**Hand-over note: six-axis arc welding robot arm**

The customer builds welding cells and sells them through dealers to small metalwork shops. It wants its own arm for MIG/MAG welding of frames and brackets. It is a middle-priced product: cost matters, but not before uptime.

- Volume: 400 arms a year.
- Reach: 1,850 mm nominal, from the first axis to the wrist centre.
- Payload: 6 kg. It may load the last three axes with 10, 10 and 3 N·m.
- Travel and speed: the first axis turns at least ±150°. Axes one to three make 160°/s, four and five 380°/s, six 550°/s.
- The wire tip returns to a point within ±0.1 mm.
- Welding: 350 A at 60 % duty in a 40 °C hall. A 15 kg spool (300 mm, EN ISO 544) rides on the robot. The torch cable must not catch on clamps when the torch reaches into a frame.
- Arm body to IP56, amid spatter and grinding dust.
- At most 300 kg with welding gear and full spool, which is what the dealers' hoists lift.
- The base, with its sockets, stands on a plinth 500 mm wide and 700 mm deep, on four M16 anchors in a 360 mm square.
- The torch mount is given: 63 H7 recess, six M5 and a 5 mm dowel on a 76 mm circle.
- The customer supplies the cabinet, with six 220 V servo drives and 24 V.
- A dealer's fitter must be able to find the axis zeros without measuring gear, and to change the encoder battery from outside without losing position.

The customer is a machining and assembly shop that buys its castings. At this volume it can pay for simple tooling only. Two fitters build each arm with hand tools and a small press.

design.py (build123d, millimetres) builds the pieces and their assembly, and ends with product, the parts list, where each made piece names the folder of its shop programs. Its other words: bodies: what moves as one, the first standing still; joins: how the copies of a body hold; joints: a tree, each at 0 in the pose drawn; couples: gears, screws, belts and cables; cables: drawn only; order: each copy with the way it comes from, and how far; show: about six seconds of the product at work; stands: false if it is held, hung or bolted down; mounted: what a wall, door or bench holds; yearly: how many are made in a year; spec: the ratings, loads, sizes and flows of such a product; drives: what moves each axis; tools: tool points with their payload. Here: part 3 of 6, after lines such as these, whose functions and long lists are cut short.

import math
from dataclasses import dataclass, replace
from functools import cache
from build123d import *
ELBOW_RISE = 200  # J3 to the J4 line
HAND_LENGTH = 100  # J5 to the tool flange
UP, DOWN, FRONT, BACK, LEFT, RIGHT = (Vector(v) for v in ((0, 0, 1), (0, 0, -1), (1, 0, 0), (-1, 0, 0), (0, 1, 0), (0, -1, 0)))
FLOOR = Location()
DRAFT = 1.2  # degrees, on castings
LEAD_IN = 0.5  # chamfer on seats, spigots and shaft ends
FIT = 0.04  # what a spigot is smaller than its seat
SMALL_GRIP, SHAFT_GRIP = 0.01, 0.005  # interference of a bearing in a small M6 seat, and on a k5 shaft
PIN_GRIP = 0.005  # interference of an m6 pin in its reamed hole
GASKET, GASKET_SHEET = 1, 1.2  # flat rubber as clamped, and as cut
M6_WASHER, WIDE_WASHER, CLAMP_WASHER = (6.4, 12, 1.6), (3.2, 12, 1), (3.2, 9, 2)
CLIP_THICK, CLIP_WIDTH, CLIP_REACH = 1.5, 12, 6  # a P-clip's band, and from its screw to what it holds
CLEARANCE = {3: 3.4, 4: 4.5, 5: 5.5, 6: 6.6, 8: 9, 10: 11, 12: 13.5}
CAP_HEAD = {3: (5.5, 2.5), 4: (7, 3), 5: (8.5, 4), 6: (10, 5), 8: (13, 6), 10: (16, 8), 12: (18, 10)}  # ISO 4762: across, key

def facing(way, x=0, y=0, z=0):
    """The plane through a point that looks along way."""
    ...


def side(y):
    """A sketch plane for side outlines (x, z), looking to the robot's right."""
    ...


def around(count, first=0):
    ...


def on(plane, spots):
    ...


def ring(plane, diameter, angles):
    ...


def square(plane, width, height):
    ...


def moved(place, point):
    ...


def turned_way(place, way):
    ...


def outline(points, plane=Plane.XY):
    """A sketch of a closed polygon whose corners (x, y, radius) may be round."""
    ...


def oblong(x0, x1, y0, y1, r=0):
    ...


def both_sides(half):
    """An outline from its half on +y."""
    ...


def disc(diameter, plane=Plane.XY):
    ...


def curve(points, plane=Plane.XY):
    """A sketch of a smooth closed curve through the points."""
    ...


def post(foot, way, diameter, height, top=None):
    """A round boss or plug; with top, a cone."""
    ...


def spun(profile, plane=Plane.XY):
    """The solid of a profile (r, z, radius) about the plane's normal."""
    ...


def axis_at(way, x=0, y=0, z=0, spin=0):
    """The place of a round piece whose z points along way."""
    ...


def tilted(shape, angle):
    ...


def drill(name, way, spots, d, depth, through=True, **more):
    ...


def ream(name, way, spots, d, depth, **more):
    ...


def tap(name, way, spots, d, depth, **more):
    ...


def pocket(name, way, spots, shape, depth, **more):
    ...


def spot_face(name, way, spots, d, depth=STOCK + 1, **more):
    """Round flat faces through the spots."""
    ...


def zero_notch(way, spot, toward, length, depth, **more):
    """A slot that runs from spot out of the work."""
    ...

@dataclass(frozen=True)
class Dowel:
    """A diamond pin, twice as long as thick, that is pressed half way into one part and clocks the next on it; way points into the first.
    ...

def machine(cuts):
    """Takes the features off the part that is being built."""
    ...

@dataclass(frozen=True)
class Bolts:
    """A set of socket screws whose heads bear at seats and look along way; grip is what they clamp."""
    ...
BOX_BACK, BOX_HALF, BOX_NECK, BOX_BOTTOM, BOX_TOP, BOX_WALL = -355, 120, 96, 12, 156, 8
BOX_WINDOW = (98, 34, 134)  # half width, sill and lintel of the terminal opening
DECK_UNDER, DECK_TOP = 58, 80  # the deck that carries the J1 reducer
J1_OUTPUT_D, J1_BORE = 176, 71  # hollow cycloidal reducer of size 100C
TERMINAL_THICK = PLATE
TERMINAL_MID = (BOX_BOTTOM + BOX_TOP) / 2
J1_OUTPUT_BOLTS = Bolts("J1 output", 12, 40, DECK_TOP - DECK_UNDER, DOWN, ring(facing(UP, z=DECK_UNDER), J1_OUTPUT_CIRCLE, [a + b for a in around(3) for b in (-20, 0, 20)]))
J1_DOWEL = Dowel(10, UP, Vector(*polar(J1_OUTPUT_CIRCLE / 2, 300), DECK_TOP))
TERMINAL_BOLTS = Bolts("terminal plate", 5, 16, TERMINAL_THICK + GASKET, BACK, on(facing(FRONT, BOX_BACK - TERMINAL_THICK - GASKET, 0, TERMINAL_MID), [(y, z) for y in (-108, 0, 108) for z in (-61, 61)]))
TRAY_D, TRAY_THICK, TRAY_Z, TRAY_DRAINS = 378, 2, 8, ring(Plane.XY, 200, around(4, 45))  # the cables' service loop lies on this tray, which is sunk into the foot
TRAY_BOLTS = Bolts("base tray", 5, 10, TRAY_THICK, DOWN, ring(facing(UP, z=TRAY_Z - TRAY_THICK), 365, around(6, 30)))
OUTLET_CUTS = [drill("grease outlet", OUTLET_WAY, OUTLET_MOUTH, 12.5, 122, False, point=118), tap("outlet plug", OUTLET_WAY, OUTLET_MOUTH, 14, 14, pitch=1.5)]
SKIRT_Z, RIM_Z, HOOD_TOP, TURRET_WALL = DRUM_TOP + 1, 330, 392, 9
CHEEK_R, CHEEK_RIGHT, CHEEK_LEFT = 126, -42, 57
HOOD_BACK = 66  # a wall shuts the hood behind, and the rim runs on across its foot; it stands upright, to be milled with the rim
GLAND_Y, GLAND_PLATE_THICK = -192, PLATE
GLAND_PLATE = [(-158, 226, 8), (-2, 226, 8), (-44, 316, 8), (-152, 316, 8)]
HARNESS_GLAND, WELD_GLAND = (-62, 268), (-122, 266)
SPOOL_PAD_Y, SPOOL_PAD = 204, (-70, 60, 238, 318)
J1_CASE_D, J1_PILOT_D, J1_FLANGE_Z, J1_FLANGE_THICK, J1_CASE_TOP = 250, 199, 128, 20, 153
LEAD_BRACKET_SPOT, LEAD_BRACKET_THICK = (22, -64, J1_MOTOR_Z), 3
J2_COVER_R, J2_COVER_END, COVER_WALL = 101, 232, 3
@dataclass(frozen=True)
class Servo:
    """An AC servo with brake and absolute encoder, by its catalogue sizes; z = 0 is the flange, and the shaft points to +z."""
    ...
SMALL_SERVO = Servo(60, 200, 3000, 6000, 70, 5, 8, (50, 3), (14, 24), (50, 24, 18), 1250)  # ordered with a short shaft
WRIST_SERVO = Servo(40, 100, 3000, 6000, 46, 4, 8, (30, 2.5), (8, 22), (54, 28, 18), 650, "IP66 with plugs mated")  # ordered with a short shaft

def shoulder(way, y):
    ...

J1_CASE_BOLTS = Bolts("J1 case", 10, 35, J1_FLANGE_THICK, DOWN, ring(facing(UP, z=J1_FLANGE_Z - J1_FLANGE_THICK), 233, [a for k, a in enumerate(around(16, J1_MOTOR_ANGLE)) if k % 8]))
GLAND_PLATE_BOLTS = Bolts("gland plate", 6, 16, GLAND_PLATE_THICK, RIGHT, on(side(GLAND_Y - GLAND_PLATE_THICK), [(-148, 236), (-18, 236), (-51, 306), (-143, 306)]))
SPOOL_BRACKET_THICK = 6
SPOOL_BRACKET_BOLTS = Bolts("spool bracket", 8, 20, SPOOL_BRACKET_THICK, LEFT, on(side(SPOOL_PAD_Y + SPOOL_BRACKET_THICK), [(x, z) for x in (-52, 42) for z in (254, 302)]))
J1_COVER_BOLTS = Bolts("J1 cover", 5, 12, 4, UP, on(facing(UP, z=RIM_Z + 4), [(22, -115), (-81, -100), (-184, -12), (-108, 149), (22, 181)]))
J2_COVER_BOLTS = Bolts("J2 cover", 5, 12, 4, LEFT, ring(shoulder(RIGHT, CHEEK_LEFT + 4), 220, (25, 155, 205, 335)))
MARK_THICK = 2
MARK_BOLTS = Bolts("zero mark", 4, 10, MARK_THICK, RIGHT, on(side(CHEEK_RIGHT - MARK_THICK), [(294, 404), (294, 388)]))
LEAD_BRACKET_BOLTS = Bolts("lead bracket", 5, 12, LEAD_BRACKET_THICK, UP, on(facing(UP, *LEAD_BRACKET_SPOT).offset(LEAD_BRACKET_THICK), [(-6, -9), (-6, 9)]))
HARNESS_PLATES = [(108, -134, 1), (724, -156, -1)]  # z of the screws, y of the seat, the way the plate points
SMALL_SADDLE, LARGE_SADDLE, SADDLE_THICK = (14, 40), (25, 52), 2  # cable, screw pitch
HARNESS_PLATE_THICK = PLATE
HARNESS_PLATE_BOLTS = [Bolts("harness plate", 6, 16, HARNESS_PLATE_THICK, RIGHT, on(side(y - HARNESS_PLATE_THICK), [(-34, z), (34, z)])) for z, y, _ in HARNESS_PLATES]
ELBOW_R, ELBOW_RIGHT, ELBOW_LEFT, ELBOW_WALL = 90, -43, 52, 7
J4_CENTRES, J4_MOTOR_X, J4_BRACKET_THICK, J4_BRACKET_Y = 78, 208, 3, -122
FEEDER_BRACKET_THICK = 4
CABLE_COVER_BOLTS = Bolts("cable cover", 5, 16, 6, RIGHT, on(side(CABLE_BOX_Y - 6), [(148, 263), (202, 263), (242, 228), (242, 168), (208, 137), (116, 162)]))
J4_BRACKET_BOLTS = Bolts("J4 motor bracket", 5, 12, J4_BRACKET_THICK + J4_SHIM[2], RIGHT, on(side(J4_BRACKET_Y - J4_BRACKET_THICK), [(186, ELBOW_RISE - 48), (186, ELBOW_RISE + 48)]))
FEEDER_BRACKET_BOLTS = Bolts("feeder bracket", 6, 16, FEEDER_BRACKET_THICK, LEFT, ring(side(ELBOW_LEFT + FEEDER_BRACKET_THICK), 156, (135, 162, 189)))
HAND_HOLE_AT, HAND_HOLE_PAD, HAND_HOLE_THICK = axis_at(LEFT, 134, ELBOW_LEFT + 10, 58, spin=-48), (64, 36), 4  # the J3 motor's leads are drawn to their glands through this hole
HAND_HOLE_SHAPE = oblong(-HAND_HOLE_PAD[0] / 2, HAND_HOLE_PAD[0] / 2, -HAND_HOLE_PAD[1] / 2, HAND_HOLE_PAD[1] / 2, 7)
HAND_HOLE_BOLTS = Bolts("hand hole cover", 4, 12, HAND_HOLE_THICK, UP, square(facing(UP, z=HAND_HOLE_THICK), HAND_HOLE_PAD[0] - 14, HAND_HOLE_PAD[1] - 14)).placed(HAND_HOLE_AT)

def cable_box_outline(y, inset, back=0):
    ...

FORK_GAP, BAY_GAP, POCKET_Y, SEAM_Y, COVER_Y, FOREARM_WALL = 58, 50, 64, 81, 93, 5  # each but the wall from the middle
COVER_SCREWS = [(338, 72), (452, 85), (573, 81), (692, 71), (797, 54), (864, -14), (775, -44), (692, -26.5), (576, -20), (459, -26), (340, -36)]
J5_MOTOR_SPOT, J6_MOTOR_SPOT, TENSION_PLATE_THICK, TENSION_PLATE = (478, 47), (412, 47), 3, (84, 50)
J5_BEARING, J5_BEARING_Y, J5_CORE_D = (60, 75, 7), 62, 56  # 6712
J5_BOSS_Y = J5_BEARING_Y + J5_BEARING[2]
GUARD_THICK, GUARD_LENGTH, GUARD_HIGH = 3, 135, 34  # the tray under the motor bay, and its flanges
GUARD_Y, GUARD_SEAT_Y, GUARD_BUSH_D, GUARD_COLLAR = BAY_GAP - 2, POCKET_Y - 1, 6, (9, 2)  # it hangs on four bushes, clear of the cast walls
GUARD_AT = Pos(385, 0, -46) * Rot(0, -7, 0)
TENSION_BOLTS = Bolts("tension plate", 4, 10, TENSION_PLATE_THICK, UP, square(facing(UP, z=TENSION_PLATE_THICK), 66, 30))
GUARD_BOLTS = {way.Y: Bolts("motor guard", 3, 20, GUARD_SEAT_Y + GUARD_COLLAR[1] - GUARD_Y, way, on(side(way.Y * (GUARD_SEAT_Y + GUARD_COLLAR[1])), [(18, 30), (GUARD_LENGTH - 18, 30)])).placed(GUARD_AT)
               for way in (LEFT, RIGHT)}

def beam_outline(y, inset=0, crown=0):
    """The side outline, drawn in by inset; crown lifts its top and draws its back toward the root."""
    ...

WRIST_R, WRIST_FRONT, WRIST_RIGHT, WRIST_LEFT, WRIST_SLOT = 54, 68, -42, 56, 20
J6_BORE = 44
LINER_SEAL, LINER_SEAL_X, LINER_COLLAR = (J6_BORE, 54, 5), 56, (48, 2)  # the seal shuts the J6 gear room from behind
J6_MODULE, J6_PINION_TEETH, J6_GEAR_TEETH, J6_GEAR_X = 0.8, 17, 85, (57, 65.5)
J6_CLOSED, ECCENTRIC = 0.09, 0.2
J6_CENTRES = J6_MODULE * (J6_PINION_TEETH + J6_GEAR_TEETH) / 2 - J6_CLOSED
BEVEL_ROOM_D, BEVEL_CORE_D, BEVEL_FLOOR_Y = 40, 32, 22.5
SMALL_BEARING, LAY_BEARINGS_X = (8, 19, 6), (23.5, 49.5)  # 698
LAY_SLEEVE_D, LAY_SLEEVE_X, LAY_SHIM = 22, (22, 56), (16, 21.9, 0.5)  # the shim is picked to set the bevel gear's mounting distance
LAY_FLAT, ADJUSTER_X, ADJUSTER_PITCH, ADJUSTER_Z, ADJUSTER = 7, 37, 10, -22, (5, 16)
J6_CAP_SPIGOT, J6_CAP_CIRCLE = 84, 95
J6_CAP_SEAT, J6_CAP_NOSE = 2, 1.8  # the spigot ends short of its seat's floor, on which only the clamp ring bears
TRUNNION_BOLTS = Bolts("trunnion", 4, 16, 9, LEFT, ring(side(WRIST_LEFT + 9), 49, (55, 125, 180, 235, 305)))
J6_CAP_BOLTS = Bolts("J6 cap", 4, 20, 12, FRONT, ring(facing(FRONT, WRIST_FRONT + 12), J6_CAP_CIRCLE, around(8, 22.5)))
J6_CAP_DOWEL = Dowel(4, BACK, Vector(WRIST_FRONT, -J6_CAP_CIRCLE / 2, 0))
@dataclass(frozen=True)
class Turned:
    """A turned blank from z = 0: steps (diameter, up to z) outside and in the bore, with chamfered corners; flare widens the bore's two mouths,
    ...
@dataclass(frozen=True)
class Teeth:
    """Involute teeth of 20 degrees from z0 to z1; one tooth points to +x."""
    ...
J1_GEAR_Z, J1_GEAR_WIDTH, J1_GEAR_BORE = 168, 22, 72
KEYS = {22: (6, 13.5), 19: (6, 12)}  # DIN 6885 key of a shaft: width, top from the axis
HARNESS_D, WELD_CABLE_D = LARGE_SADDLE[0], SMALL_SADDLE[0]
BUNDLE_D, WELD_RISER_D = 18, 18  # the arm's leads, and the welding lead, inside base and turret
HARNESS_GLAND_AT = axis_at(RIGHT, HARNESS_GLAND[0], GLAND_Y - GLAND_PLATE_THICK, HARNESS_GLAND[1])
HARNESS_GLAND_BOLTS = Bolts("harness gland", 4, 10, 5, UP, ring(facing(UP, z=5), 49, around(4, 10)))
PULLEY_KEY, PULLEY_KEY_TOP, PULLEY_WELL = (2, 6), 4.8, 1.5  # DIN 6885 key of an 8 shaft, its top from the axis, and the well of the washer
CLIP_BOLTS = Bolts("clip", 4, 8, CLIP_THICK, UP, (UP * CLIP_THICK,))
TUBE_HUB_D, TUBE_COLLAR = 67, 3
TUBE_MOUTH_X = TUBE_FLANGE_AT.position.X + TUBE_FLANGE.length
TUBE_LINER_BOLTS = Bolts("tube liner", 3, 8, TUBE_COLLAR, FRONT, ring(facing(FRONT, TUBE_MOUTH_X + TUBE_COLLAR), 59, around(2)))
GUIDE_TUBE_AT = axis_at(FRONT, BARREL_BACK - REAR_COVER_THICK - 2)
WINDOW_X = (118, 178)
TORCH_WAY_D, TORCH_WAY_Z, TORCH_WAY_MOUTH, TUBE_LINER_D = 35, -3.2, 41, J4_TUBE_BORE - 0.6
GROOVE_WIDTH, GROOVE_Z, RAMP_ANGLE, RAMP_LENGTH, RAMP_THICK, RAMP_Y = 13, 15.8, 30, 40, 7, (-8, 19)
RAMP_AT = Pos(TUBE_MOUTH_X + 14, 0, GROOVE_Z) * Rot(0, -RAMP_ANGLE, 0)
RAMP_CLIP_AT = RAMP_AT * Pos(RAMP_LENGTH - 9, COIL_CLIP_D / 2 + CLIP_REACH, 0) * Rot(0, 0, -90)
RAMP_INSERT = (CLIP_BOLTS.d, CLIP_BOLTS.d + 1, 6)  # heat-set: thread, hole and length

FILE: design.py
def make_tube_liner():
    back, front, r = GUIDE_TUBE_AT.position.X, TUBE_MOUTH_X + TUBE_COLLAR, TUBE_LINER_D / 2
    (x0, _, z0), (x1, _, z1), (x2, _, z2), (x3, _, z3) = (moved(RAMP_AT, (u, 0, v)) for u, v in ((0, 0), (RAMP_LENGTH, 0), (RAMP_LENGTH, -RAMP_THICK), (-4, -RAMP_THICK)))
    torch_way = disc(TORCH_WAY_D, facing(FRONT, WINDOW_X[0], 0, TORCH_WAY_Z))
    with BuildPart() as liner:
        add(spun([(0, back), (r - LEAD_IN, back), (r, back + 2), (r, TUBE_MOUTH_X), (TUBE_HUB_D / 2, TUBE_MOUTH_X), (TUBE_HUB_D / 2, front), (0, front)], facing(FRONT)))
        extrude(outline([(TUBE_MOUTH_X, z0), (x0, z0, 15), (x1, z1, 2), (x2, z2, 2), (x3, z3), (TUBE_MOUTH_X, z3)], side(RAMP_Y[0])), RAMP_Y[1] - RAMP_Y[0], dir=LEFT)
        loft([disc(TORCH_WAY_MOUTH, facing(FRONT, back)), torch_way], mode=Mode.SUBTRACT)
        extrude(torch_way, x2 - WINDOW_X[0], mode=Mode.SUBTRACT)
        extrude(outline([(WINDOW_X[0], r + 1), (WINDOW_X[0] + 20, z0), (front, z0), (front, TUBE_HUB_D), (WINDOW_X[0], TUBE_HUB_D)], side(0)), GROOVE_WIDTH / 2, both=True, mode=Mode.SUBTRACT)
        machine([TUBE_LINER_BOLTS.clear(), drill("insert hole", turned_way(RAMP_AT, UP), RAMP_CLIP_AT.position, RAMP_INSERT[1], RAMP_THICK)])
    return liner.part


# ---- J5 trunnion and the J6 train
BEVEL_MODULE, BEVEL_TEETH, BEVEL_PLAY = 0.8, (16, 32), 0.02  # a lapped set, shimmed to this play once the sleeve is locked
TRUNNION_AT = axis_at(LEFT, y=WRIST_LEFT - 4)
INPUT_BEARING, INPUT_BEARINGS_Y, INPUT_SHIM = (10, 26, 8), (56, 68), (10, 14, 0.5)  # 6000-2RS, whose seals keep the bevels' grease off the belt; the shim is picked to set the pinion's mounting distance
INPUT_SEAT = INPUT_BEARING[1] - SMALL_GRIP
TRUNNION = Turned(((BEVEL_ROOM_D - FIT, 4), (J5_BEARING[0] + 2 * SHAFT_GRIP, J5_BOSS_Y - TRUNNION_AT.position.Y), (J5_BEARING[0] + 4, 19.5), (34, 23.5)), ((32, 4), (INPUT_SEAT, 12), (22, 16), (INPUT_SEAT, 23.5)), 0.4)
TRUNNION_CUTS = [b for bolts in [TRUNNION_BOLTS.within(TRUNNION_AT)] for b in (bolts.sunk(6.5, reach=4), bolts.clear(reach=11))]
INPUT_SPACER_LENGTH = INPUT_BEARINGS_Y[1] - INPUT_BEARINGS_Y[0] - INPUT_BEARING[2]
INPUT_SPACER = Turned(((14, INPUT_SPACER_LENGTH),), ((INPUT_BEARING[0] + 0.1, INPUT_SPACER_LENGTH),), 0.2)
LAY_START, LAY_PIN, LAY_PIN_X = 5, (3, 14), 13.5  # the bevel gear is bonded on, and a spring pin grips both it and the shaft
LAY_SHAFT_AT = axis_at(FRONT, LAY_START, J6_CENTRES)
# After hardening, each gear of the spur pair is held by its pitch circle and ground on its seats, so that it runs true within 0.02.
LAY_TEETH = Teeth(J6_MODULE, J6_PINION_TEETH, *(x - LAY_START for x in J6_GEAR_X))
LAY_SHAFT = Turned(((SMALL_BEARING[0] - 0.03, LAY_BEARINGS_X[0] - LAY_START), (SMALL_BEARING[0] + SHAFT_GRIP, LAY_BEARINGS_X[1] + SMALL_BEARING[2] - LAY_START), (10.6, LAY_TEETH.z0), (LAY_TEETH.outside, LAY_TEETH.z1)), (), 0.3)
LAY_SHAFT_CUTS = [drill("pin hole", FRONT, (SMALL_BEARING[0] / 2 + 0.5, 0, LAY_PIN_X - LAY_START), LAY_PIN[0], SMALL_BEARING[0] + 1)]
LAY_SLEEVE_AT, LAY_SLEEVE_LENGTH = axis_at(FRONT, LAY_SLEEVE_X[0], J6_CENTRES), LAY_SLEEVE_X[1] - LAY_SLEEVE_X[0]
LAY_SEAT, LAY_LAND = SMALL_BEARING[1] - SMALL_GRIP, (LAY_BEARINGS_X[0] + SMALL_BEARING[2] - LAY_SLEEVE_X[0], LAY_BEARINGS_X[1] - LAY_SLEEVE_X[0])  # a bearing is pressed in from each end, up to the land
LAY_JOURNAL, LAY_JOURNAL_AT = LAY_SLEEVE_D - SMALL_GRIP, Vector(0, -ECCENTRIC, 0)  # ground off centre
LAY_SLEEVE = Turned(((LAY_JOURNAL + 2 * ECCENTRIC + 0.1, LAY_SLEEVE_LENGTH),),
                    ((LAY_SEAT, LAY_LAND[0]), (16.5, LAY_LAND[0] + 1), (10, LAY_LAND[1] - 1), (16.5, LAY_LAND[1]), (LAY_SEAT, LAY_SLEEVE_LENGTH)), flare=(0.3, 0.3))
LAY_SLEEVE_CUTS = [pocket("flat for the adjusters", RIGHT, LAY_JOURNAL_AT + Vector(0, -LAY_FLAT - 5, ADJUSTER_X - LAY_SLEEVE_X[0]), oblong(-15, 15, -4, 4, 3), 5)]
J6_BEARING, J6_BEARING_X, J6_SEAL = (60, 76, 8), 72, (65, 75, 4)
J6_GEAR_PILOT, J6_GEAR_GRIP, J6_GEAR_HUB = 4, 0.03, J6_BEARING_X - J6_GEAR_X[0]  # the gear is pressed onto the flange's ground bearing seat
J6_GEAR_AT, TOOL_FLANGE_AT, J6_CAP_AT, CLAMP_RING_AT = (axis_at(FRONT, x) for x in (J6_GEAR_X[0], J6_BEARING_X - J6_GEAR_PILOT, WRIST_FRONT - J6_CAP_NOSE, WRIST_FRONT - J6_CAP_SEAT))
J6_TEETH = Teeth(J6_MODULE, J6_GEAR_TEETH, 0, J6_GEAR_X[1] - J6_GEAR_X[0])
J6_GEAR = Turned(((J6_TEETH.outside, J6_TEETH.z1), (65, J6_GEAR_HUB)), ((J6_BORE + 0.4, J6_GEAR_HUB - J6_GEAR_PILOT - 0.2), (J6_BEARING[0] - J6_GEAR_GRIP, J6_GEAR_HUB)), 0.3)
J6_GEAR_BOLTS = Bolts("J6 gear", 3, 16, J6_GEAR_HUB - J6_GEAR_PILOT - 3.5, BACK, ring(facing(FRONT, J6_GEAR_X[0] + 3.5), 53, around(8, 22.5)))
J6_GEAR_CUTS = [b for bolts in [J6_GEAR_BOLTS.within(J6_GEAR_AT)] for b in (spot_face("counterbores", bolts.way, bolts.seats, 6, 3.5), bolts.clear(reach=4))]
# The tool face mates with the torch mount: recess 63 H7, six M5 and a 5 dowel on a 76 circle.
TOOL_PILOT, TOOL_CIRCLE, TORCH_FLANGE = (63, 4), 76, (96, 8)
TOOL_LENGTH = HAND_LENGTH - TOOL_FLANGE_AT.position.X
TOOL_FLANGE = Turned(((J6_BEARING[0], J6_GEAR_PILOT + J6_BEARING[2]), (J6_SEAL[0], TOOL_LENGTH - 12), (88, TOOL_LENGTH)),
                     ((J6_BORE, TOOL_LENGTH - TOOL_PILOT[1] - LINER_COLLAR[1]), (LINER_COLLAR[0], TOOL_LENGTH - TOOL_PILOT[1]), (TOOL_PILOT[0], TOOL_LENGTH)))
TORCH_BOLTS = Bolts("torch mount", 5, 16, TORCH_FLANGE[1], FRONT, ring(facing(FRONT, HAND_LENGTH + TORCH_FLANGE[1]), TOOL_CIRCLE, around(6)))
TOOL_DOWEL = Vector(0, TOOL_CIRCLE / 2, TOOL_LENGTH)
TOOL_FLANGE_CUTS = [J6_GEAR_BOLTS.within(TOOL_FLANGE_AT).tapped(), TORCH_BOLTS.within(TOOL_FLANGE_AT).tapped(12), ream("dowel hole", UP, TOOL_DOWEL, 5, 6), zero_notch(UP, (-44, 0, TOOL_LENGTH), BACK, 6, 12.5)]
J6_CAP_LENGTH, J6_SEAL_Z = J6_CAP_NOSE + 18, J6_CAP_NOSE + 13.5
J6_CAP = Turned(((J6_CAP_SPIGOT - SMALL_GRIP, J6_CAP_NOSE), (2 * WRIST_R, J6_CAP_NOSE + 14), (98, J6_CAP_LENGTH)), ((J6_BEARING[1], J6_CAP_NOSE + 12), (71, J6_SEAL_Z), (J6_SEAL[1], J6_CAP_LENGTH)))
J6_CAP_CUTS = [*(b for bolts in [J6_CAP_BOLTS.within(J6_CAP_AT)] for b in (bolts.sunk(6, cored=1), bolts.clear(reach=6))),
               J6_CAP_DOWEL.placed(J6_CAP_AT.inverse()).hole(reach=2), zero_notch(UP, (-44, 0, J6_CAP.length), BACK, 14, 3)]
LINER_AT = axis_at(FRONT, 38)
LINER_LENGTH = HAND_LENGTH - TOOL_PILOT[1] - LINER_AT.position.X  # it keeps the torch cable off the J6 gear; the torch mount traps its collar
LINER = Turned(((J6_BORE + 0.09, LINER_LENGTH - LINER_COLLAR[1]), (LINER_COLLAR[0] - 0.2, LINER_LENGTH)), ((40, LINER_LENGTH),), 0.3)
CLAMP_RING_LENGTH = 6.04  # faced to suit, so that the cap's screws clamp the bearing
CLAMP_RING = Turned(((J6_BEARING[1] - 0.1, CLAMP_RING_LENGTH),), ((71, CLAMP_RING_LENGTH),), 0.3)


def make_trunnion():
    with BuildPart() as trunnion:
        revolve(TRUNNION.section(), Axis.Z)
        machine(TRUNNION_CUTS)
    return trunnion.part


def make_input_spacer():
    with BuildPart() as spacer:
        revolve(INPUT_SPACER.section(), Axis.Z)
    return spacer.part


def make_eccentric_sleeve():
    with BuildPart() as sleeve:
        revolve(LAY_SLEEVE.section(), Axis.Z)
        extrude(disc(LAY_JOURNAL, facing(UP, *LAY_JOURNAL_AT)), LAY_SLEEVE_LENGTH, mode=Mode.INTERSECT)
        machine(LAY_SLEEVE_CUTS)
    return sleeve.part


def make_lay_shaft():
    with BuildPart() as shaft:
        revolve(LAY_SHAFT.section(), Axis.Z)
        machine(LAY_SHAFT_CUTS)
        add(LAY_TEETH.gaps(), mode=Mode.SUBTRACT)
    return shaft.part


def make_j6_gear():
    with BuildPart() as gear:
        revolve(J6_GEAR.section(), Axis.Z)
        machine(J6_GEAR_CUTS)
        add(J6_TEETH.gaps(), mode=Mode.SUBTRACT)
    return gear.part


def make_tool_flange():
    with BuildPart() as flange:
        revolve(TOOL_FLANGE.section(), Axis.Z)
        machine(TOOL_FLANGE_CUTS)
    return flange.part


def make_j6_cap():
    with BuildPart() as cap:
        revolve(J6_CAP.section(), Axis.Z)
        machine(J6_CAP_CUTS)
    return cap.part


def make_wrist_liner():
    with BuildPart() as liner:
        revolve(LINER.section(), Axis.Z)
    return liner.part


def make_clamp_ring():
    with BuildPart() as clamp:
        revolve(CLAMP_RING.section(), Axis.Z)
    return clamp.part


# ================================================================ sheet pieces: the face that stays flat lies on XY
@dataclass(frozen=True)
class Flange:
    """A flange, bent square on the edge from corner number edge to the next. Its shape is (along that edge, beyond the bend); way is 1 up, -1 down."""
    edge: int
    way: int
    shape: tuple
    holes: tuple = ()
    tapped: tuple = ()


@dataclass(frozen=True)
class Sheet:
    """An outline that runs anticlockwise. A hole is (x, y, diameter) or an outline; tapped holes are (x, y, thread)."""
    thick: float
    shape: tuple
    holes: tuple = ()
    tapped: tuple = ()
    flanges: tuple = ()
    drilled: tuple = ()  # holes too small or too close in size for the laser

    @property
    def radius(self):
        return 1.25 * self.thick

    def edge(self, flange):
        """Where the flange's edge starts, its direction, the way out of the face, and its length."""
        a, b = Vector(self.shape[flange.edge][:2]), Vector(self.shape[(flange.edge + 1) % len(self.shape)][:2])
        along = (b - a).normalized()
        return a, along, along.cross(UP), (b - a).length

    def flange_plane(self, flange):
        """The face of the flange that its thickness grows from."""
        a, along, out, _ = self.edge(flange)
        if flange.way > 0:
            return Plane(a + out * self.radius + UP * (self.thick + self.radius), along, out)
        return Plane(a + out * (self.radius + self.thick) - UP * self.radius, along, -out)


def pierced(shape, holes, plane=Plane.XY):
    """A sketch of an outline with its holes."""
    inner = [outline(h).outer_wire() if isinstance(h[0], tuple) else Wire.make_circle(h[2] / 2, Plane((h[0], h[1], 0))) for h in holes]
    return plane * Face(outline(shape).outer_wire(), inner)


def folded(sheet):
    with BuildPart() as part:
        extrude(pierced(sheet.shape, [*sheet.holes, *sheet.tapped, *sheet.drilled]), sheet.thick, dir=UP)
        for flange in sheet.flanges:
            a, along, out, length = sheet.edge(flange)
            hinge = a + UP * (sheet.thick + sheet.radius if flange.way > 0 else -sheet.radius)
            revolve(outline(oblong(0, length, 0, sheet.thick), Plane(a, along, out)), Axis(hinge, along * -flange.way), 90)
            plane = sheet.flange_plane(flange)
            extrude(pierced([(0, 0), *flange.shape, (length, 0)], [*flange.holes, *flange.tapped], plane), sheet.thick, dir=plane.z_dir)
    return part.part


def slot(x, y, d, travel):
    return oblong(x - (d + travel) / 2, x + (d + travel) / 2, y - d / 2, y + d / 2, d / 2)


# ---- terminal plate and what it carries
TERMINAL_AT = axis_at(FRONT, BOX_BACK - GASKET - TERMINAL_THICK, 0, TERMINAL_MID)
TERMINAL_SHAPE = oblong(-117, 117, -69, 69, 6)
CONNECTOR_SPOT, WELD_SOCKET_SPOT, GAS_SPOT, BOARD_SPOT, CELL_SPOT, EARTH_SPOT = (-25, 26), (72, 26), (76, -28), (-58, -24), (14, -25), (52, -4)
WELD_SOCKET_D, GAS_D, GAS_HOSE_D, STANDOFF = 30, 13, 6, (4.2, 14)
CELL_D, CELL_LENGTH, CELL_SLEEVE = 26, 50, 0.3
HOLDER_THREAD, HOLDER_OUT, HOLDER_IN = 32, 13, 40  # the cell is changed from outside, under a screw cap; how far its holder reaches out and in
BOARD_SIZE, BOARD_HOLES, BOARD_THICK, CELL_PLUG, ENCODER_PLUG = (70, 42), (62, 34), 1.6, (26, 0), (0, -8)
CONNECTOR_BOLTS = Bolts("connector", 4, 10, 5, DOWN, square(facing(UP, *CONNECTOR_SPOT, -5), 130, 32))  # size 24B heavy-duty housing
BOARD_POSTS = square(facing(UP, *BOARD_SPOT), *BOARD_HOLES)
CELL_HOLDER_AT = TERMINAL_AT * Pos(*CELL_SPOT)
SADDLE_BOLTS = Bolts("harness saddle", 5, 8, SADDLE_THICK, UP, on(facing(UP, z=SADDLE_THICK), [(i * LARGE_SADDLE[1] / 2, 0) for i in (-1, 1)]))
EARTH_BOLTS = Bolts("earth", 6, 8, M6_WASHER[2], UP, (Vector(*EARTH_SPOT, TERMINAL_THICK + M6_WASHER[2]),))
TERMINAL_PLATE = Sheet(TERMINAL_THICK, TERMINAL_SHAPE,
                       [*TERMINAL_BOLTS.holes(TERMINAL_AT), [(x + CONNECTOR_SPOT[0], y + CONNECTOR_SPOT[1], r) for x, y, r in oblong(-56, 56, -17.5, 17.5, 3)], (*WELD_SOCKET_SPOT, WELD_SOCKET_D + 0.5), (*GAS_SPOT, GAS_D + 0.5),
                        (*CELL_SPOT, HOLDER_THREAD + 0.5)],
                       [*CONNECTOR_BOLTS.holes(FLOOR, 4), (*EARTH_SPOT, 6)], drilled=[(p.X, p.Y, STANDOFF[0]) for p in BOARD_POSTS])
TERMINAL_GASKET = Sheet(GASKET_SHEET, TERMINAL_SHAPE, [*TERMINAL_BOLTS.holes(TERMINAL_AT), oblong(-BOX_WINDOW[0], BOX_WINDOW[0], BOX_WINDOW[1] - TERMINAL_MID, BOX_WINDOW[2] - TERMINAL_MID, 12)])


def make_terminal_plate():
    return folded(TERMINAL_PLATE)


def make_terminal_gasket():
    return folded(TERMINAL_GASKET)


TRAY_AT = Pos(0, 0, TRAY_Z - TRAY_THICK)
TRAY = Sheet(TRAY_THICK, oblong(-TRAY_D / 2, TRAY_D / 2, -TRAY_D / 2, TRAY_D / 2, TRAY_D / 2), [*TRAY_BOLTS.holes(TRAY_AT), *((s.X, s.Y, 10) for s in TRAY_DRAINS)])


def make_base_tray():
    return folded(TRAY)


def make_battery_board():
    with BuildPart() as board:
        with BuildSketch():
            Rectangle(*BOARD_SIZE)
            with GridLocations(*BOARD_HOLES, 2, 2):
                Circle(1.6, mode=Mode.SUBTRACT)
        extrude(amount=BOARD_THICK)
    return board.part


# ---- plates on turret, arm and elbow
GLAND_PLATE_AT, MARK_AT = axis_at(RIGHT, y=GLAND_Y), axis_at(RIGHT, y=CHEEK_RIGHT)
WELD_GLAND_THREAD, WELD_BARRELS = 25, (-8, -14, -34)  # floors of the outer and the inner barrel of the feed-through, and its inner end
GLAND_SHEET = Sheet(GLAND_PLATE_THICK, GLAND_PLATE, [*GLAND_PLATE_BOLTS.holes(GLAND_PLATE_AT), (*HARNESS_GLAND, HARNESS_D + 1), (*WELD_GLAND, WELD_GLAND_THREAD + 0.5)],
                    HARNESS_GLAND_BOLTS.placed(HARNESS_GLAND_AT).holes(GLAND_PLATE_AT, 4))
MARK_PLATE = Sheet(MARK_THICK, [(287, 381, 2), (301, 381, 2), (316, 396, 1), (301, 411, 2), (287, 411, 2)], MARK_BOLTS.holes(MARK_AT))
HARNESS_PLATE_AT = [axis_at(RIGHT, 0, y, z, spin=90 - 90 * way) for z, y, way in HARNESS_PLATES]
SADDLE_ROWS = (24, 74)
HARNESS_SADDLES = [plate * Pos(0, row, HARNESS_PLATE_THICK) for plate in HARNESS_PLATE_AT for row in SADDLE_ROWS]
HARNESS_PLATE = Sheet(HARNESS_PLATE_THICK, [(-44, -10, 5), (44, -10, 5), (34, 84, 5), (-34, 84, 5)], HARNESS_PLATE_BOLTS[0].holes(HARNESS_PLATE_AT[0]),
                      [hole for saddle in HARNESS_SADDLES[:2] for hole in SADDLE_BOLTS.placed(saddle).holes(HARNESS_PLATE_AT[0], 5)])


# The clip on this bracket holds the J1 and J2 motor leads where they leave the sleeve
LEAD_BRACKET_AT, LEAD_CLIP_D, LEAD_CLIP_AT = Pos(LEAD_BRACKET_SPOT), 18, axis_at(BACK, 35, -8, 275)
LEAD_BEND, LEAD_FOOT = 1.25 * LEAD_BRACKET_THICK, 16
LEAD_CLIP_SPOT = LEAD_CLIP_AT.position - LEAD_BRACKET_AT.position
LEAD_BRACKET = Sheet(LEAD_BRACKET_THICK, [(-13, -LEAD_FOOT, 3), (LEAD_CLIP_SPOT.X - LEAD_BEND, -LEAD_FOOT), (LEAD_CLIP_SPOT.X - LEAD_BEND, LEAD_FOOT), (-13, LEAD_FOOT, 3)], LEAD_BRACKET_BOLTS.holes(LEAD_BRACKET_AT),
                     flanges=[Flange(1, 1, [(0, 30, 10), (40, 64, 10), (84, 64, 6), (84, 42, 6), (2 * LEAD_FOOT, 16, 8)], tapped=[(LEAD_CLIP_SPOT.Y + LEAD_FOOT, LEAD_CLIP_SPOT.Z - LEAD_BRACKET_THICK - LEAD_BEND, CLIP_BOLTS.d)])])


def make_lead_bracket():
    return folded(LEAD_BRACKET)


def make_gland_plate():
    return folded(GLAND_SHEET)


HAND_HOLE_COVER = Sheet(HAND_HOLE_THICK, HAND_HOLE_SHAPE, HAND_HOLE_BOLTS.holes(HAND_HOLE_AT))


def make_hand_hole_cover():
    return folded(HAND_HOLE_COVER)


def make_zero_mark():
    return folded(MARK_PLATE)


def make_harness_plate():
    return folded(HARNESS_PLATE)


# ---- spool bracket
SPOOL_BRACKET_AT = axis_at(RIGHT, y=SPOOL_PAD_Y + SPOOL_BRACKET_THICK)
SPOOL_SPOT, SPOOL_D, SPOOL_WIDTH, SPOOL_BORE = (-46, 505), 300, 102, 52  # a D300 spool
SPOOL_AT = axis_at(LEFT, SPOOL_SPOT[0], SPOOL_PAD_Y + SPOOL_BRACKET_THICK, SPOOL_SPOT[1])
SPOOL_HUB_BOLTS = Bolts("spool hub", 8, 16, SPOOL_BRACKET_THICK, DOWN, ring(facing(UP, z=-SPOOL_BRACKET_THICK), 76, around(3, 30)))
CONDUIT_SPOT, CONDUIT_D, CONDUIT_THREAD = (242, 52), 15, 20  # along and across the bracket's top
INLET_NOSE, INLET_FLANGE, INLET_PITCH = (28, 16), (64, 12), 50  # the wire is live: it enters the conduit through a plastic block, whose screws touch only the bracket
SPOOL_BRACKET = Sheet(SPOOL_BRACKET_THICK, [(-68, 240, 6), (58, 240, 6), (58, 330, 60), (-62, 690), (-227, 632), (-68, 310, 60)],
                      [*SPOOL_BRACKET_BOLTS.holes(SPOOL_BRACKET_AT), *SPOOL_HUB_BOLTS.placed(SPOOL_AT).holes(SPOOL_BRACKET_AT)],
                      flanges=[Flange(3, -1, [(0, 90, 4), (276, 90, 14), (276, 16, 14), (math.hypot(165, 58), 16, 8)], [(*CONDUIT_SPOT, INLET_NOSE[0] + 0.5)],
                                      [(CONDUIT_SPOT[0] + i * INLET_PITCH / 2, CONDUIT_SPOT[1], 5) for i in (-1, 1)])])
INLET_LENGTH = INLET_NOSE[1] + INLET_FLANGE[1]
INLET_AT = SPOOL_BRACKET_AT * SPOOL_BRACKET.flange_plane(SPOOL_BRACKET.flanges[0]).location * Pos(*CONDUIT_SPOT) * Rot(180, 0, 0) * Pos(0, 0, -INLET_NOSE[1])
CONDUIT_AT = INLET_AT * Pos(0, 0, INLET_LENGTH)
INLET = Turned((INLET_NOSE, (INLET_FLANGE[0], INLET_LENGTH)), ((10, INLET_LENGTH),), 1, (5, 0))
INLET_BOLTS = Bolts("conduit insulator", 5, 20, INLET_FLANGE[1], UP, ring(facing(UP, z=INLET_LENGTH), INLET_PITCH, around(2)))
INLET_CUTS = [tap("thread for the conduit fitting", UP, (0, 0, INLET_LENGTH), CONDUIT_THREAD, 12.5, pitch=1.5), INLET_BOLTS.clear()]


def make_conduit_insulator():
    with BuildPart() as insulator:
        revolve(INLET.section(), Axis.Z)
        machine(INLET_CUTS)
    return insulator.part


def make_spool_bracket():
    return folded(SPOOL_BRACKET)

# ---- feeder bracket and the insulator under the feeder
FEEDER_SHELF, FEEDER_BACK, FEEDER_FRONT, FEEDER_SKIRT_Y = 108, -207, -46, -30
FEEDER_BRACKET_AT = Pos(0, 0, FEEDER_SHELF - FEEDER_BRACKET_THICK)
FEEDER_BEND, FEEDER_TIES = 1.25 * FEEDER_BRACKET_THICK, [(45, 18, 5.5), (81, 18, 5.5)]  # holes for cable ties, in skirt and web
FEEDER_WEB_TOP = FEEDER_SHELF - FEEDER_BRACKET_THICK - FEEDER_BEND
FEEDER_FOOT, FEEDER_FOOT_THICK = (-190, -104, -10, 30), 10  # back, front, right, left
INSULATOR_MID, INSULATOR_SIZE = (-147, 10, FEEDER_SHELF), (116, 50, 15)  # the feeder is live: no screw passes from it to the bracket
FEEDER_GRIP = 5 + M6_WASHER[2]  # laminate and washer
FEEDER_BOLTS = Bolts("feeder", 6, 16, FEEDER_GRIP, DOWN, square(facing(UP, *INSULATOR_MID).offset(INSULATOR_SIZE[2] - FEEDER_GRIP), 60, 24))
INSULATOR_BOLTS = Bolts("insulator", 6, 16, FEEDER_BRACKET_THICK, DOWN, square(facing(UP, *INSULATOR_MID).offset(-FEEDER_BRACKET_THICK), 100, 32))
FEEDER_WASHERS = replace(FEEDER_BOLTS, grip=FEEDER_GRIP - M6_WASHER[2], seats=FEEDER_BOLTS.at(M6_WASHER[2]))
INSULATOR_WELL = INSULATOR_SIZE[2] - FEEDER_WASHERS.grip
INSULATOR_CUTS = [spot_face("washer seats", DOWN, FEEDER_WASHERS.seats, M6_WASHER[1] + 1, INSULATOR_WELL), FEEDER_WASHERS.clear(reach=INSULATOR_WELL), INSULATOR_BOLTS.tapped(INSULATOR_SIZE[2])]
FEEDER_BRACKET = Sheet(FEEDER_BRACKET_THICK, oblong(FEEDER_BACK, FEEDER_FRONT, FEEDER_SKIRT_Y + FEEDER_BRACKET_THICK + FEEDER_BEND, ELBOW_LEFT - FEEDER_BEND), INSULATOR_BOLTS.holes(FEEDER_BRACKET_AT), (),
                       [Flange(0, -1, [(0, 42, 4), (112, 42, 30), (FEEDER_FRONT - FEEDER_BACK, 16, 4)], FEEDER_TIES),
                        Flange(2, -1, [(0, 50, 10), (18, 80, 20), (20, 125, 6), (62, 125, 6), (72, 50, 45), (FEEDER_FRONT - FEEDER_BACK, 50, 4)],
                               [(FEEDER_FRONT - s.X, FEEDER_WEB_TOP - s.Z, CLEARANCE[6]) for s in FEEDER_BRACKET_BOLTS.seats] + [(FEEDER_FRONT - FEEDER_BACK - u, v, d) for u, v, d in FEEDER_TIES])])


def make_feeder_bracket():
    return folded(FEEDER_BRACKET)


def make_feeder_insulator():
    with BuildPart() as insulator:
        with BuildSketch(facing(UP, *INSULATOR_MID)):
            Rectangle(*INSULATOR_SIZE[:2])
        extrude(amount=INSULATOR_SIZE[2])
        machine(INSULATOR_CUTS)
    return insulator.part


# ---- motor mounts and the tray under the wrist motors
J4_BRACKET_BEND = 1.25 * J4_BRACKET_THICK
J4_BRACKET_EDGE = J4_BRACKET_Y + J4_CENTRES + J4_BRACKET_BEND
J4_MOTOR_BOLTS = Bolts("J4 motor", 5, 10, J4_BRACKET_THICK, UP, ring(facing(UP, z=J4_BRACKET_THICK), SMALL_SERVO.bolt_circle, around(4, 45)))
J4_BRACKET = Sheet(J4_BRACKET_THICK, [(-34, J4_BRACKET_EDGE), (34, J4_BRACKET_EDGE), (34, 33, 5), (-34, 33, 5)],
                   [(0, 0, SMALL_SERVO.pilot[0] + 0.3), *J4_MOTOR_BOLTS.holes(FLOOR)],
                   flanges=[Flange(0, -1, [(0, 9, 2), (-22, 9, 4), (-22, 28, 4), (90, 28, 4), (90, 9, 4), (68, 9, 2)], [(34 + ELBOW_RISE - s.Z, J4_MOTOR_X - J4_BRACKET_BEND - s.X, CLEARANCE[5]) for s in J4_BRACKET_BOLTS.seats])])
WRIST_MOTOR_BOLTS = Bolts("wrist motor", 4, 10, TENSION_PLATE_THICK, UP, ring(facing(UP, z=TENSION_PLATE_THICK), WRIST_SERVO.bolt_circle, around(4, 45)))
TENSION_SHEET = Sheet(TENSION_PLATE_THICK, oblong(-TENSION_PLATE[0] / 2, TENSION_PLATE[0] / 2, -TENSION_PLATE[1] / 2, TENSION_PLATE[1] / 2, 5),
                      [(0, 0, WRIST_SERVO.pilot[0] + 0.3), *WRIST_MOTOR_BOLTS.holes(FLOOR), *(slot(x, y, d, 4) for x, y, d in TENSION_BOLTS.holes(FLOOR))])
GUARD_BEND = 1.25 * GUARD_THICK
GUARD_HALF = GUARD_Y - GUARD_THICK - GUARD_BEND
GUARD_BUSH = Turned((GUARD_COLLAR, (GUARD_BUSH_D - 0.1, GUARD_BOLTS[1].grip)), ((CLEARANCE[3], GUARD_BOLTS[1].grip),), 0.2)
GUARD_SHEET = Sheet(GUARD_THICK, both_sides([(-53, 14, 10), (-33, GUARD_HALF - 6, 20), (0, GUARD_HALF - 3), (0, GUARD_HALF), (GUARD_LENGTH, GUARD_HALF), (GUARD_LENGTH, GUARD_HALF - 3), (GUARD_LENGTH + 30, GUARD_HALF - 3, 12)]),
                    flanges=[Flange(edge, 1, [(0, GUARD_HIGH, 4), (GUARD_LENGTH, GUARD_HIGH, 4)], tapped=[(x, z - GUARD_THICK - GUARD_BEND, 3) for x, _, z in GUARD_BOLTS[1].within(GUARD_AT).seats]) for edge in (3, 9)])


def make_j4_motor_bracket():
    return folded(J4_BRACKET)


def make_tension_plate():
    return folded(TENSION_SHEET)


def make_guard_bush():
    with BuildPart() as bush:
        revolve(GUARD_BUSH.section(), Axis.Z)
    return bush.part


def make_motor_guard():
    return folded(GUARD_SHEET)


def make_cover_gasket():
    plane = side(0)
    with BuildPart() as gasket:
        with BuildSketch():
            add(plane.to_local_coords(beam_outline(0)))
            with BuildSketch(mode=Mode.SUBTRACT):
                add(plane.to_local_coords(beam_outline(0, FOREARM_WALL)))
                with Locations(COVER_SCREWS):
                    Circle(6, mode=Mode.SUBTRACT)
            with Locations(COVER_SCREWS):
                Circle(CLEARANCE[4] / 2, mode=Mode.SUBTRACT)
        extrude(amount=GASKET_SHEET, dir=UP)
    return gasket.part


def make_cable_box_gasket():
    plane, spots = side(0), [(s.X, s.Z) for s in CABLE_COVER_BOLTS.seats]
    with BuildPart() as gasket:
        with BuildSketch():
            add(plane.to_local_coords(cable_box_outline(0, 0)))
            with BuildSketch(mode=Mode.SUBTRACT):
                add(plane.to_local_coords(cable_box_outline(0, ELBOW_WALL)))
                with Locations(spots):
                    Circle(7, mode=Mode.SUBTRACT)
            with Locations(spots):
                Circle(CLEARANCE[5] / 2, mode=Mode.SUBTRACT)
        extrude(amount=GASKET_SHEET, dir=UP)
    return gasket.part


# ================================================================ dust covers
DOME_RIM = [(150, -110), (75, -124), (0, -126), (-70, -115), (-132, -89), (-176, -50), (-195, 4), (-187, 68), (-151, 128), (-85, 171), (0, 189), (75, 187), (160, 155), (215, 30)]
DOME_CROWN = (-25, 85)
DOME = [(0, 1, 1), (26, 0.9, 0.97), (48, 0.78, 0.9), (64, 0.63, 0.76), (74, 0.42, 0.54), (78, 0.2, 0.28)]  # height, and how far the rim reaches on the right and on the left


SEAM_GAP, SEAM_DRAFT = 3.7, 0.6  # between the cover's front and the hood, at the rim; degrees
HOOD_GASKET_THICK, HOOD_GASKET_WIDTH = 6, 8  # closed-cell foam fills that seam, squeezed by a third
HOOD_GASKET_AT = axis_at(FRONT, HOOD_BACK - HOOD_GASKET_THICK + 1)  # drawn as cut: it gives 1 to the hood and the rest to the cover
HOOD_ARCH = [(-124, RIM_Z, 9), (-100, 359, 60), (-55, 390, 60), (162, 388, 25), (186, RIM_Z, 9)]


def make_hood_gasket():
    with BuildPart() as gasket:
        with BuildSketch():
            add(outline(HOOD_ARCH))
            offset(amount=-HOOD_GASKET_WIDTH, mode=Mode.SUBTRACT)
        extrude(amount=HOOD_GASKET_THICK)
    return gasket.part


def dome(wall=0):
    sections = []
    for high, right, left in DOME:
        spots = []
        for spot in map(Vector, DOME_RIM):
            out = spot - Vector(DOME_CROWN)
            share = right + (left - right) * (1 + out.normalized().dot(Vector(-0.5, 0.87))) / 2
            spots.append(Vector(DOME_CROWN) + out * share - out.normalized() * wall * (1.1 - high / 90))
        sections.append(curve(spots, facing(UP, z=RIM_Z + high - wall * (high / DOME[-1][0] if high else 0.5))))
    return sections


def before_hood(wall):
    """All that lies ahead of the cover's front."""
    x, lean = HOOD_BACK - SEAM_GAP - wall, math.tan(math.radians(SEAM_DRAFT))
    return Solid.extrude(outline([(x + 10 * lean, RIM_Z - 10), (300, RIM_Z - 10), (300, RIM_Z + 100), (x - 100 * lean, RIM_Z + 100)], side(250)), LEFT * -500)


@cache
def j1_cover_forms():
    """The outside with the screws' wells, and the room inside."""
    with BuildPart() as skin:
        loft(dome())
        add([before_hood(0), *(post(s, UP, 10, 80, 14) for s in J1_COVER_BOLTS.seats)], mode=Mode.SUBTRACT)
        machine([J1_COVER_BOLTS.clear()])
    with BuildPart() as room:
        loft(dome(COVER_WALL))
        add([before_hood(COVER_WALL), *(post(s + DOWN * 8, UP, 15, 88, 19.5) for s in J1_COVER_BOLTS.seats)], mode=Mode.SUBTRACT)
    return skin.part, room.part


def make_j1_dust_cover():
    skin, room = j1_cover_forms()
    with BuildPart() as cover:
        add(skin)
        add(room, mode=Mode.SUBTRACT)
    return cover.part


J2_COVER_AT, J2_COVER_LENGTH = shoulder(LEFT, CHEEK_LEFT).location, J2_COVER_END - CHEEK_LEFT


def j2_can(wall):
    """A round can with a bulge over the motor's plugs."""
    with BuildPart() as can:
        add(spun([(0, 0), (J2_COVER_R - wall, 0), (J2_COVER_R - 5 - wall, J2_COVER_LENGTH - wall, 16 - wall), (0, J2_COVER_LENGTH - wall)]))
        extrude(outline(oblong(wall - 50, 50 - wall, 60, 107 - wall, 13 - wall)), J2_COVER_LENGTH - 28 - wall, taper=DRAFT)
    return can.part


@cache
def j2_cover_forms():
    bolts = J2_COVER_BOLTS.within(J2_COVER_AT)
    with BuildPart() as skin:
        add(j2_can(0))
        add([post(s + DOWN * bolts.grip, UP, 26, bolts.grip, 25) for s in bolts.seats])
        machine([bolts.clear()])
    return skin.part, j2_can(COVER_WALL)


def make_j2_dust_cover():
    skin, room = j2_cover_forms()
    with BuildPart() as cover:
        add(skin)
        add(room, mode=Mode.SUBTRACT)
    return cover.part


# ================================================================ bought parts
@cache
def make_screw(d, length):
    head, key = CAP_HEAD[d]
    with BuildPart() as screw:
        revolve(outline([(0, -length), (0.38 * d, -length), (d / 2, 0.12 * d - length), (d / 2, 0), (head / 2, 0), (head / 2, 0.9 * d), (head / 2 - 0.1 * d, d), (0, d)], Plane.XZ), Axis.Z)
        with BuildSketch(Plane.XY.offset(d)):
            RegularPolygon(key / 2, 6, major_radius=False)
        extrude(amount=-0.55 * d, mode=Mode.SUBTRACT)
    return screw.part


@cache
def make_set_screw(d, length):
    with BuildPart() as screw:
        revolve(outline([(0, -length), (0.38 * d, -length), (d / 2, 0.12 * d - length), (d / 2, 0), (0, 0)], Plane.XZ), Axis.Z)
        with BuildSketch():
            RegularPolygon(d / 4, 6, major_radius=False)
        extrude(amount=-0.39 * length, mode=Mode.SUBTRACT)
    return screw.part


@cache
def make_nut(bore, across, high):
    with BuildPart() as nut:
        with BuildSketch():
            RegularPolygon(across / 2, 6, major_radius=False)
            Circle(bore / 2, mode=Mode.SUBTRACT)
        extrude(amount=high)
    return nut.part


@cache
def make_ring(bore, outside, width):
    """A plain ring: a washer, a shim, a standoff or a pin."""
    with BuildPart() as part:
        revolve(outline(oblong(bore / 2, outside / 2, 0, width), Plane.XZ), Axis.Z)
    return part.part


def make_diamond_pin(dowel):
    """The head lies below the shank, with its lands along x."""
    across, land = dowel.head
    relief = [(-across / 2, land / 2), (0, across / 3), (across / 2, land / 2), (across / 2, across), (-across / 2, across)]
    with BuildPart() as pin:
        revolve(Turned(((across, dowel.d), (dowel.d + PIN_GRIP, 2 * dowel.d))).section(), Axis.Z)
        for angle in around(2):
            extrude(outline(tilted(relief, angle)), dowel.d, dir=UP, mode=Mode.SUBTRACT)
    return pin.part


def make_insert(thread, outside, length):
    with BuildPart() as insert:
        revolve(outline(oblong(thread / 2, outside / 2, -length, 0), Plane.XZ), Axis.Z)
    return insert.part


def race(bearing):
    """Where a bearing's inner ring ends."""
    return bearing[0] + 0.325 * (bearing[1] - bearing[0])


def ball_track(bearing, gap=0):
    """The balls, which keep the two rings together, as one ridge on the inner ring"""
    r, middle, ball = race(bearing) / 2, bearing[2] / 2, bearing[2] / 2
    return outline(oblong(r, r + ball / 2 + gap, middle - ball / 2 - gap, middle + ball / 2 + gap), Plane.XZ)


@cache
def make_inner_ring(bearing, balls=False):
    with BuildPart() as part:
        add(make_ring(bearing[0], race(bearing), bearing[2]))
        if balls:
            revolve(ball_track(bearing), Axis.Z)
    return part.part


@cache
def make_outer_ring(bearing, balls=False):
    _, outside, width = bearing
    inside = race(bearing) / 2 + 0.1
    with BuildPart() as part:
        revolve(outline([(inside, 0), (outside / 2 - 0.3, 0), (outside / 2, 0.3), (outside / 2, width - 0.3), (outside / 2 - 0.3, width), (inside, width)], Plane.XZ), Axis.Z)
        if balls:
            revolve(ball_track(bearing, 0.05), Axis.Z, mode=Mode.SUBTRACT)
    return part.part


def make_lip_seal(size):
    shaft, outside, width = size
    r, big = shaft / 2, outside / 2
    with BuildPart() as seal:
        revolve(outline([(big, 0), (big, width), (r + 0.8, width), (r, 0.3 * width), (r + 1, 0.1 * width), (r + 2.2, 0.2 * width), (r + 2.2, width - 1.4), (big - 1.4, width - 1.4), (big - 1.4, 0)], Plane.XZ), Axis.Z)
    return seal.part


@cache
def make_o_ring(bore, cord):
    with BuildPart() as o_ring:
        Torus((bore + cord) / 2, cord / 2)
    return o_ring.part


@cache
def make_plug():
    with BuildPart() as plug:
        revolve(outline([(0, -8), (5, -8), (5, 0), (7, 0), (7, 3), (0, 3)], Plane.XZ), Axis.Z)
        with BuildSketch(Plane.XY.offset(3)):
            RegularPolygon(2.5, 6, major_radius=False)
        extrude(amount=-5, mode=Mode.SUBTRACT)
    return plug.part


@cache
def make_taper_plug():
    with BuildPart() as plug:
        with BuildSketch():
            Circle(OUTLET_CUTS[1].d / 2)
        extrude(amount=-10)
        with BuildSketch():
            RegularPolygon(3.5, 6, major_radius=False)
        extrude(amount=-5, mode=Mode.SUBTRACT)
    return plug.part


@cache
def make_key():
    with BuildPart() as key:
        with BuildSketch():
            SlotOverall(*PULLEY_KEY[::-1], rotation=90)
        extrude(amount=PULLEY_KEY[0])
    return key.part


def make_spring_pin(d, length):
    """As it sits, closed down to its hole."""
    with BuildPart() as pin:
        with BuildSketch():
            Circle(d / 2)
            Circle(0.3 * d, mode=Mode.SUBTRACT)
            Rectangle(d, 0.1 * d, align=(Align.MIN, Align.CENTER), mode=Mode.SUBTRACT)
        extrude(amount=length)
    return pin.part


def clip_loop(d):
    """The middle of what a P-clip holds, from the foot of its screw."""
    return Vector(d / 2 + CLIP_REACH, 0, d / 2 + CLIP_THICK)


def make_p_clip(d):
    x, _, z = clip_loop(d)
    with BuildPart() as clip:
        extrude(outline([(-6, -CLIP_WIDTH / 2, 3), (x, -CLIP_WIDTH / 2), (x, CLIP_WIDTH / 2), (-6, CLIP_WIDTH / 2, 3)]), CLIP_THICK, dir=UP)
        extrude(disc(d + 2 * CLIP_THICK - 0.2, facing(RIGHT, x, 0, z)), CLIP_WIDTH / 2, both=True)
        extrude(disc(d - 0.2, facing(RIGHT, x, 0, z + 0.2)), CLIP_WIDTH, both=True, mode=Mode.SUBTRACT)
        machine([CLIP_BOLTS.clear()])
    return clip.part


@cache
def make_gland(thread, bore):
    with BuildPart() as gland:
        revolve(outline([(0, -8 - thread / 10), (thread / 2, -8 - thread / 10), (thread / 2, 5), (0.68 * thread, 6), (0.68 * thread, 18, 4), (0, 18)], Plane.XZ), Axis.Z)
        with BuildSketch():
            RegularPolygon(thread / 2 + 2, 6, major_radius=False)
        extrude(amount=4)
        Hole(bore / 2)
    return gland.part


def make_feed_through():
    """A copper link with a barrel for each welding cable, in an insulating body; the two are drawn as one"""
    r, (outer, inner, end) = WELD_GLAND_THREAD / 2, WELD_BARRELS
    with BuildPart() as link:
        revolve(outline([(0, end), (r - 1, end), (r - 1, -12), (r, -12), (r, 4), (r + 1, 6), (r + 1, 18, 4), (0, 18)], Plane.XZ), Axis.Z)
        with BuildSketch():
            RegularPolygon(r + 2.5, 6, major_radius=False)
        extrude(amount=4)
        add([post(UP * outer, UP, WELD_CABLE_D, 30), post(UP * inner, DOWN, WELD_RISER_D, 30)], mode=Mode.SUBTRACT)
    return link.part


@cache
def make_saddle(size):
    cable, pitch = size
    r, t = cable / 2, SADDLE_THICK
    with BuildPart() as saddle:
        with BuildSketch():
            SlotCenterToCenter(pitch, 14)
            with GridLocations(pitch, 0, 2, 1):
                Circle(CLEARANCE[5] / 2, mode=Mode.SUBTRACT)
        extrude(amount=t)
        extrude(outline([(-r - t, 0), (r + t, 0), (r + t, cable + t, r + t), (-r - t, cable + t, r + t)], side(0)), 7, both=True)
        extrude(outline([(-r, 0), (r, 0), (r, cable, r), (-r, cable, r)], side(0)), 8, both=True, mode=Mode.SUBTRACT)
    return saddle.part


# ---- servos
def servo_section(servo, z):
    """The ribbed square of a servo, with its corners cleared for the flange screws."""
    half, inner = servo.size / 2, servo.bolt_circle / 2 * math.sqrt(0.5) - CAP_HEAD[servo.bolt][0] / 2 - 1
    rib = servo.size / 60
    quarter = [(half - rib, -inner / 2), (half - rib, inner / 2), (half, inner / 2), (half, inner, rib), (inner + 2 * rib, inner, rib), (inner, inner + 2 * rib, rib), (inner, half, rib), (inner / 2, half)]
    return outline([p for a in around(4) for p in tilted(quarter, a)], facing(UP, z=z))


def servo_plugs(servo):
    """The middles of the power plug and the encoder plug, and their size."""
    stator, brake, encoder = servo.lengths
    size = servo.size / 8 + 6
    if servo.size < 50:
        return [Vector(0, 0, -stator - brake - encoder - 4)], 10
    if servo.size < 70:
        return [Vector(0, -servo.size / 2 - size / 2 + 1, -stator - brake / 2)], size
    return [Vector(servo.size / 10, -servo.size / 2 - size / 2 + 2, size - stator), Vector(-servo.size / 10, -servo.size * 0.38 - size / 2 + 2, -stator - brake - encoder / 2)], size


def servo_flange_holes(servo):
    spots = ring(Plane.XY, servo.bolt_circle, around(4, 45))
    return tap("flange", UP, spots, servo.bolt, servo.flange, through=True) if servo.size < 70 else drill("flange", UP, spots, CLEARANCE[servo.bolt], servo.flange)


def servo_plug(servo, k):
    spots, size = servo_plugs(servo)
    return Solid.make_box(size, size, size, Plane(spots[k] - Vector(size, size, size) / 2))


@cache
def make_stator(servo):
    half, (pilot, high), rotor = servo.size / 2, servo.pilot, 0.25 * servo.size + 0.4
    with BuildPart() as stator:
        extrude(outline(oblong(-half, half, -half, half, servo.size / 8)), servo.flange, dir=DOWN)
        extrude(servo_section(servo, -servo.flange), servo.lengths[0] - servo.flange, dir=DOWN)
        extrude(disc(pilot - FIT), high, dir=UP)
        add(spun([(0, high), (servo.shaft[0] / 2 + 0.03, high), (servo.shaft[0] / 2 + 0.03, -servo.flange), (rotor, -servo.flange), (rotor, -servo.lengths[0]), (0, -servo.lengths[0])]), mode=Mode.SUBTRACT)
        machine([servo_flange_holes(servo)])
        if servo.size > 70:
            add(servo_plug(servo, 0))
    return stator.part


@cache
def make_rotor(servo):
    (d, length), (stator, brake, _), drum = servo.shaft, servo.lengths, 0.25 * servo.size
    with BuildPart() as rotor:
        revolve(outline([(0, length), (d / 2 - 0.5, length), (d / 2, length - 0.5), (d / 2, -servo.flange - 0.1), (drum, -servo.flange - 0.1), (drum, 0.1 - stator), (d / 2, 0.1 - stator), (d / 2, -stator - brake - 5), (0, -stator - brake - 5)], Plane.XZ), Axis.Z)
        if d in KEYS:
            extrude(outline(oblong(0, KEYS[d][1], -KEYS[d][0] / 2 + 0.01, KEYS[d][0] / 2 - 0.01), facing(UP, z=9)), length - 12, dir=UP)
            machine([shaft_end(servo)])
        else:
            extrude(outline(oblong(d / 2 - 0.5, d, -d, d), facing(UP, z=4)), length, dir=UP, mode=Mode.SUBTRACT)
    return rotor.part


def shaft_end(servo):
    return tap("shaft end", UP, (0, 0, servo.shaft[1]), 6, 16)


@cache
def make_brake(servo):
    with BuildPart() as brake:
        extrude(servo_section(servo, -servo.lengths[0]), servo.lengths[1], dir=DOWN)
        add(post((0, 0, 0), DOWN, servo.shaft[0] + 0.06, 200), mode=Mode.SUBTRACT)
        if 50 < servo.size < 70:
            add(servo_plug(servo, 0))
    return brake.part


@cache
def make_encoder(servo):
    z, length, r = -sum(servo.lengths[:2]), servo.lengths[2], 0.38 * servo.size
    with BuildPart() as encoder:
        extrude(outline(oblong(-r, r, -r, r, 0.7 * r), facing(UP, z=z)), length, dir=DOWN)
        fillet(encoder.faces().sort_by(Axis.Z)[0].edges(), servo.size / 25)
        add(post((0, 0, z), DOWN, servo.shaft[0] + 1, 6), mode=Mode.SUBTRACT)
        if not 50 < servo.size < 70:
            add(servo_plug(servo, -1))
    return encoder.part


# ---- reducers: z = 0 is the output face, and the input comes from +z; teeth, needles, bearings and seals are left out
@dataclass(frozen=True)
class Reducer:
    name: str
    place: Location
    case: tuple
    output: tuple
    input: tuple
    case_bolts: Bolts
    output_bolts: tuple
    dowel: Dowel
    grams: tuple
    seal: tuple = ()  # pilot, cord and z of the O-ring
    servo: Servo = None  # whose keyed shaft the input gear sits on


def case_profile(bore, body, front, flange_d, flange, pilot, end):
    return [(bore, front), (body, front), (body, flange[0]), (flange_d / 2, flange[0]), (flange_d / 2, flange[1]), ((pilot - FIT) / 2, flange[1]), ((pilot - FIT) / 2, end), (bore, end)]


J1_REDUCER = Reducer("hollow cycloidal reducer 100C 36.75:1 980 N m", Pos(0, 0, DECK_TOP),
                     case_profile(88.05, 99.5, 6, J1_CASE_D, (J1_FLANGE_Z - J1_FLANGE_THICK - DECK_TOP, J1_FLANGE_Z - DECK_TOP), J1_PILOT_D, J1_CASE_TOP - DECK_TOP),
                     [(J1_BORE / 2, 0), ((J1_OUTPUT_D - FIT) / 2, 0), ((J1_OUTPUT_D - FIT) / 2, 68), (42.05, 68), (42.05, 48.1), (45.05, 48.1), (45.05, 39.9), (J1_BORE / 2, 39.9)],
                     [(32, 40), (45, 40), (45, 48), (42, 48), (42, 74), (56, 74), (56, 88), ((J1_GEAR_BORE - FIT) / 2, 88), ((J1_GEAR_BORE - FIT) / 2, 94), (32, 94)],
                     J1_CASE_BOLTS, (J1_OUTPUT_BOLTS,), J1_DOWEL, (7300, 11000, 1200), (J1_PILOT_D, 3, 58))
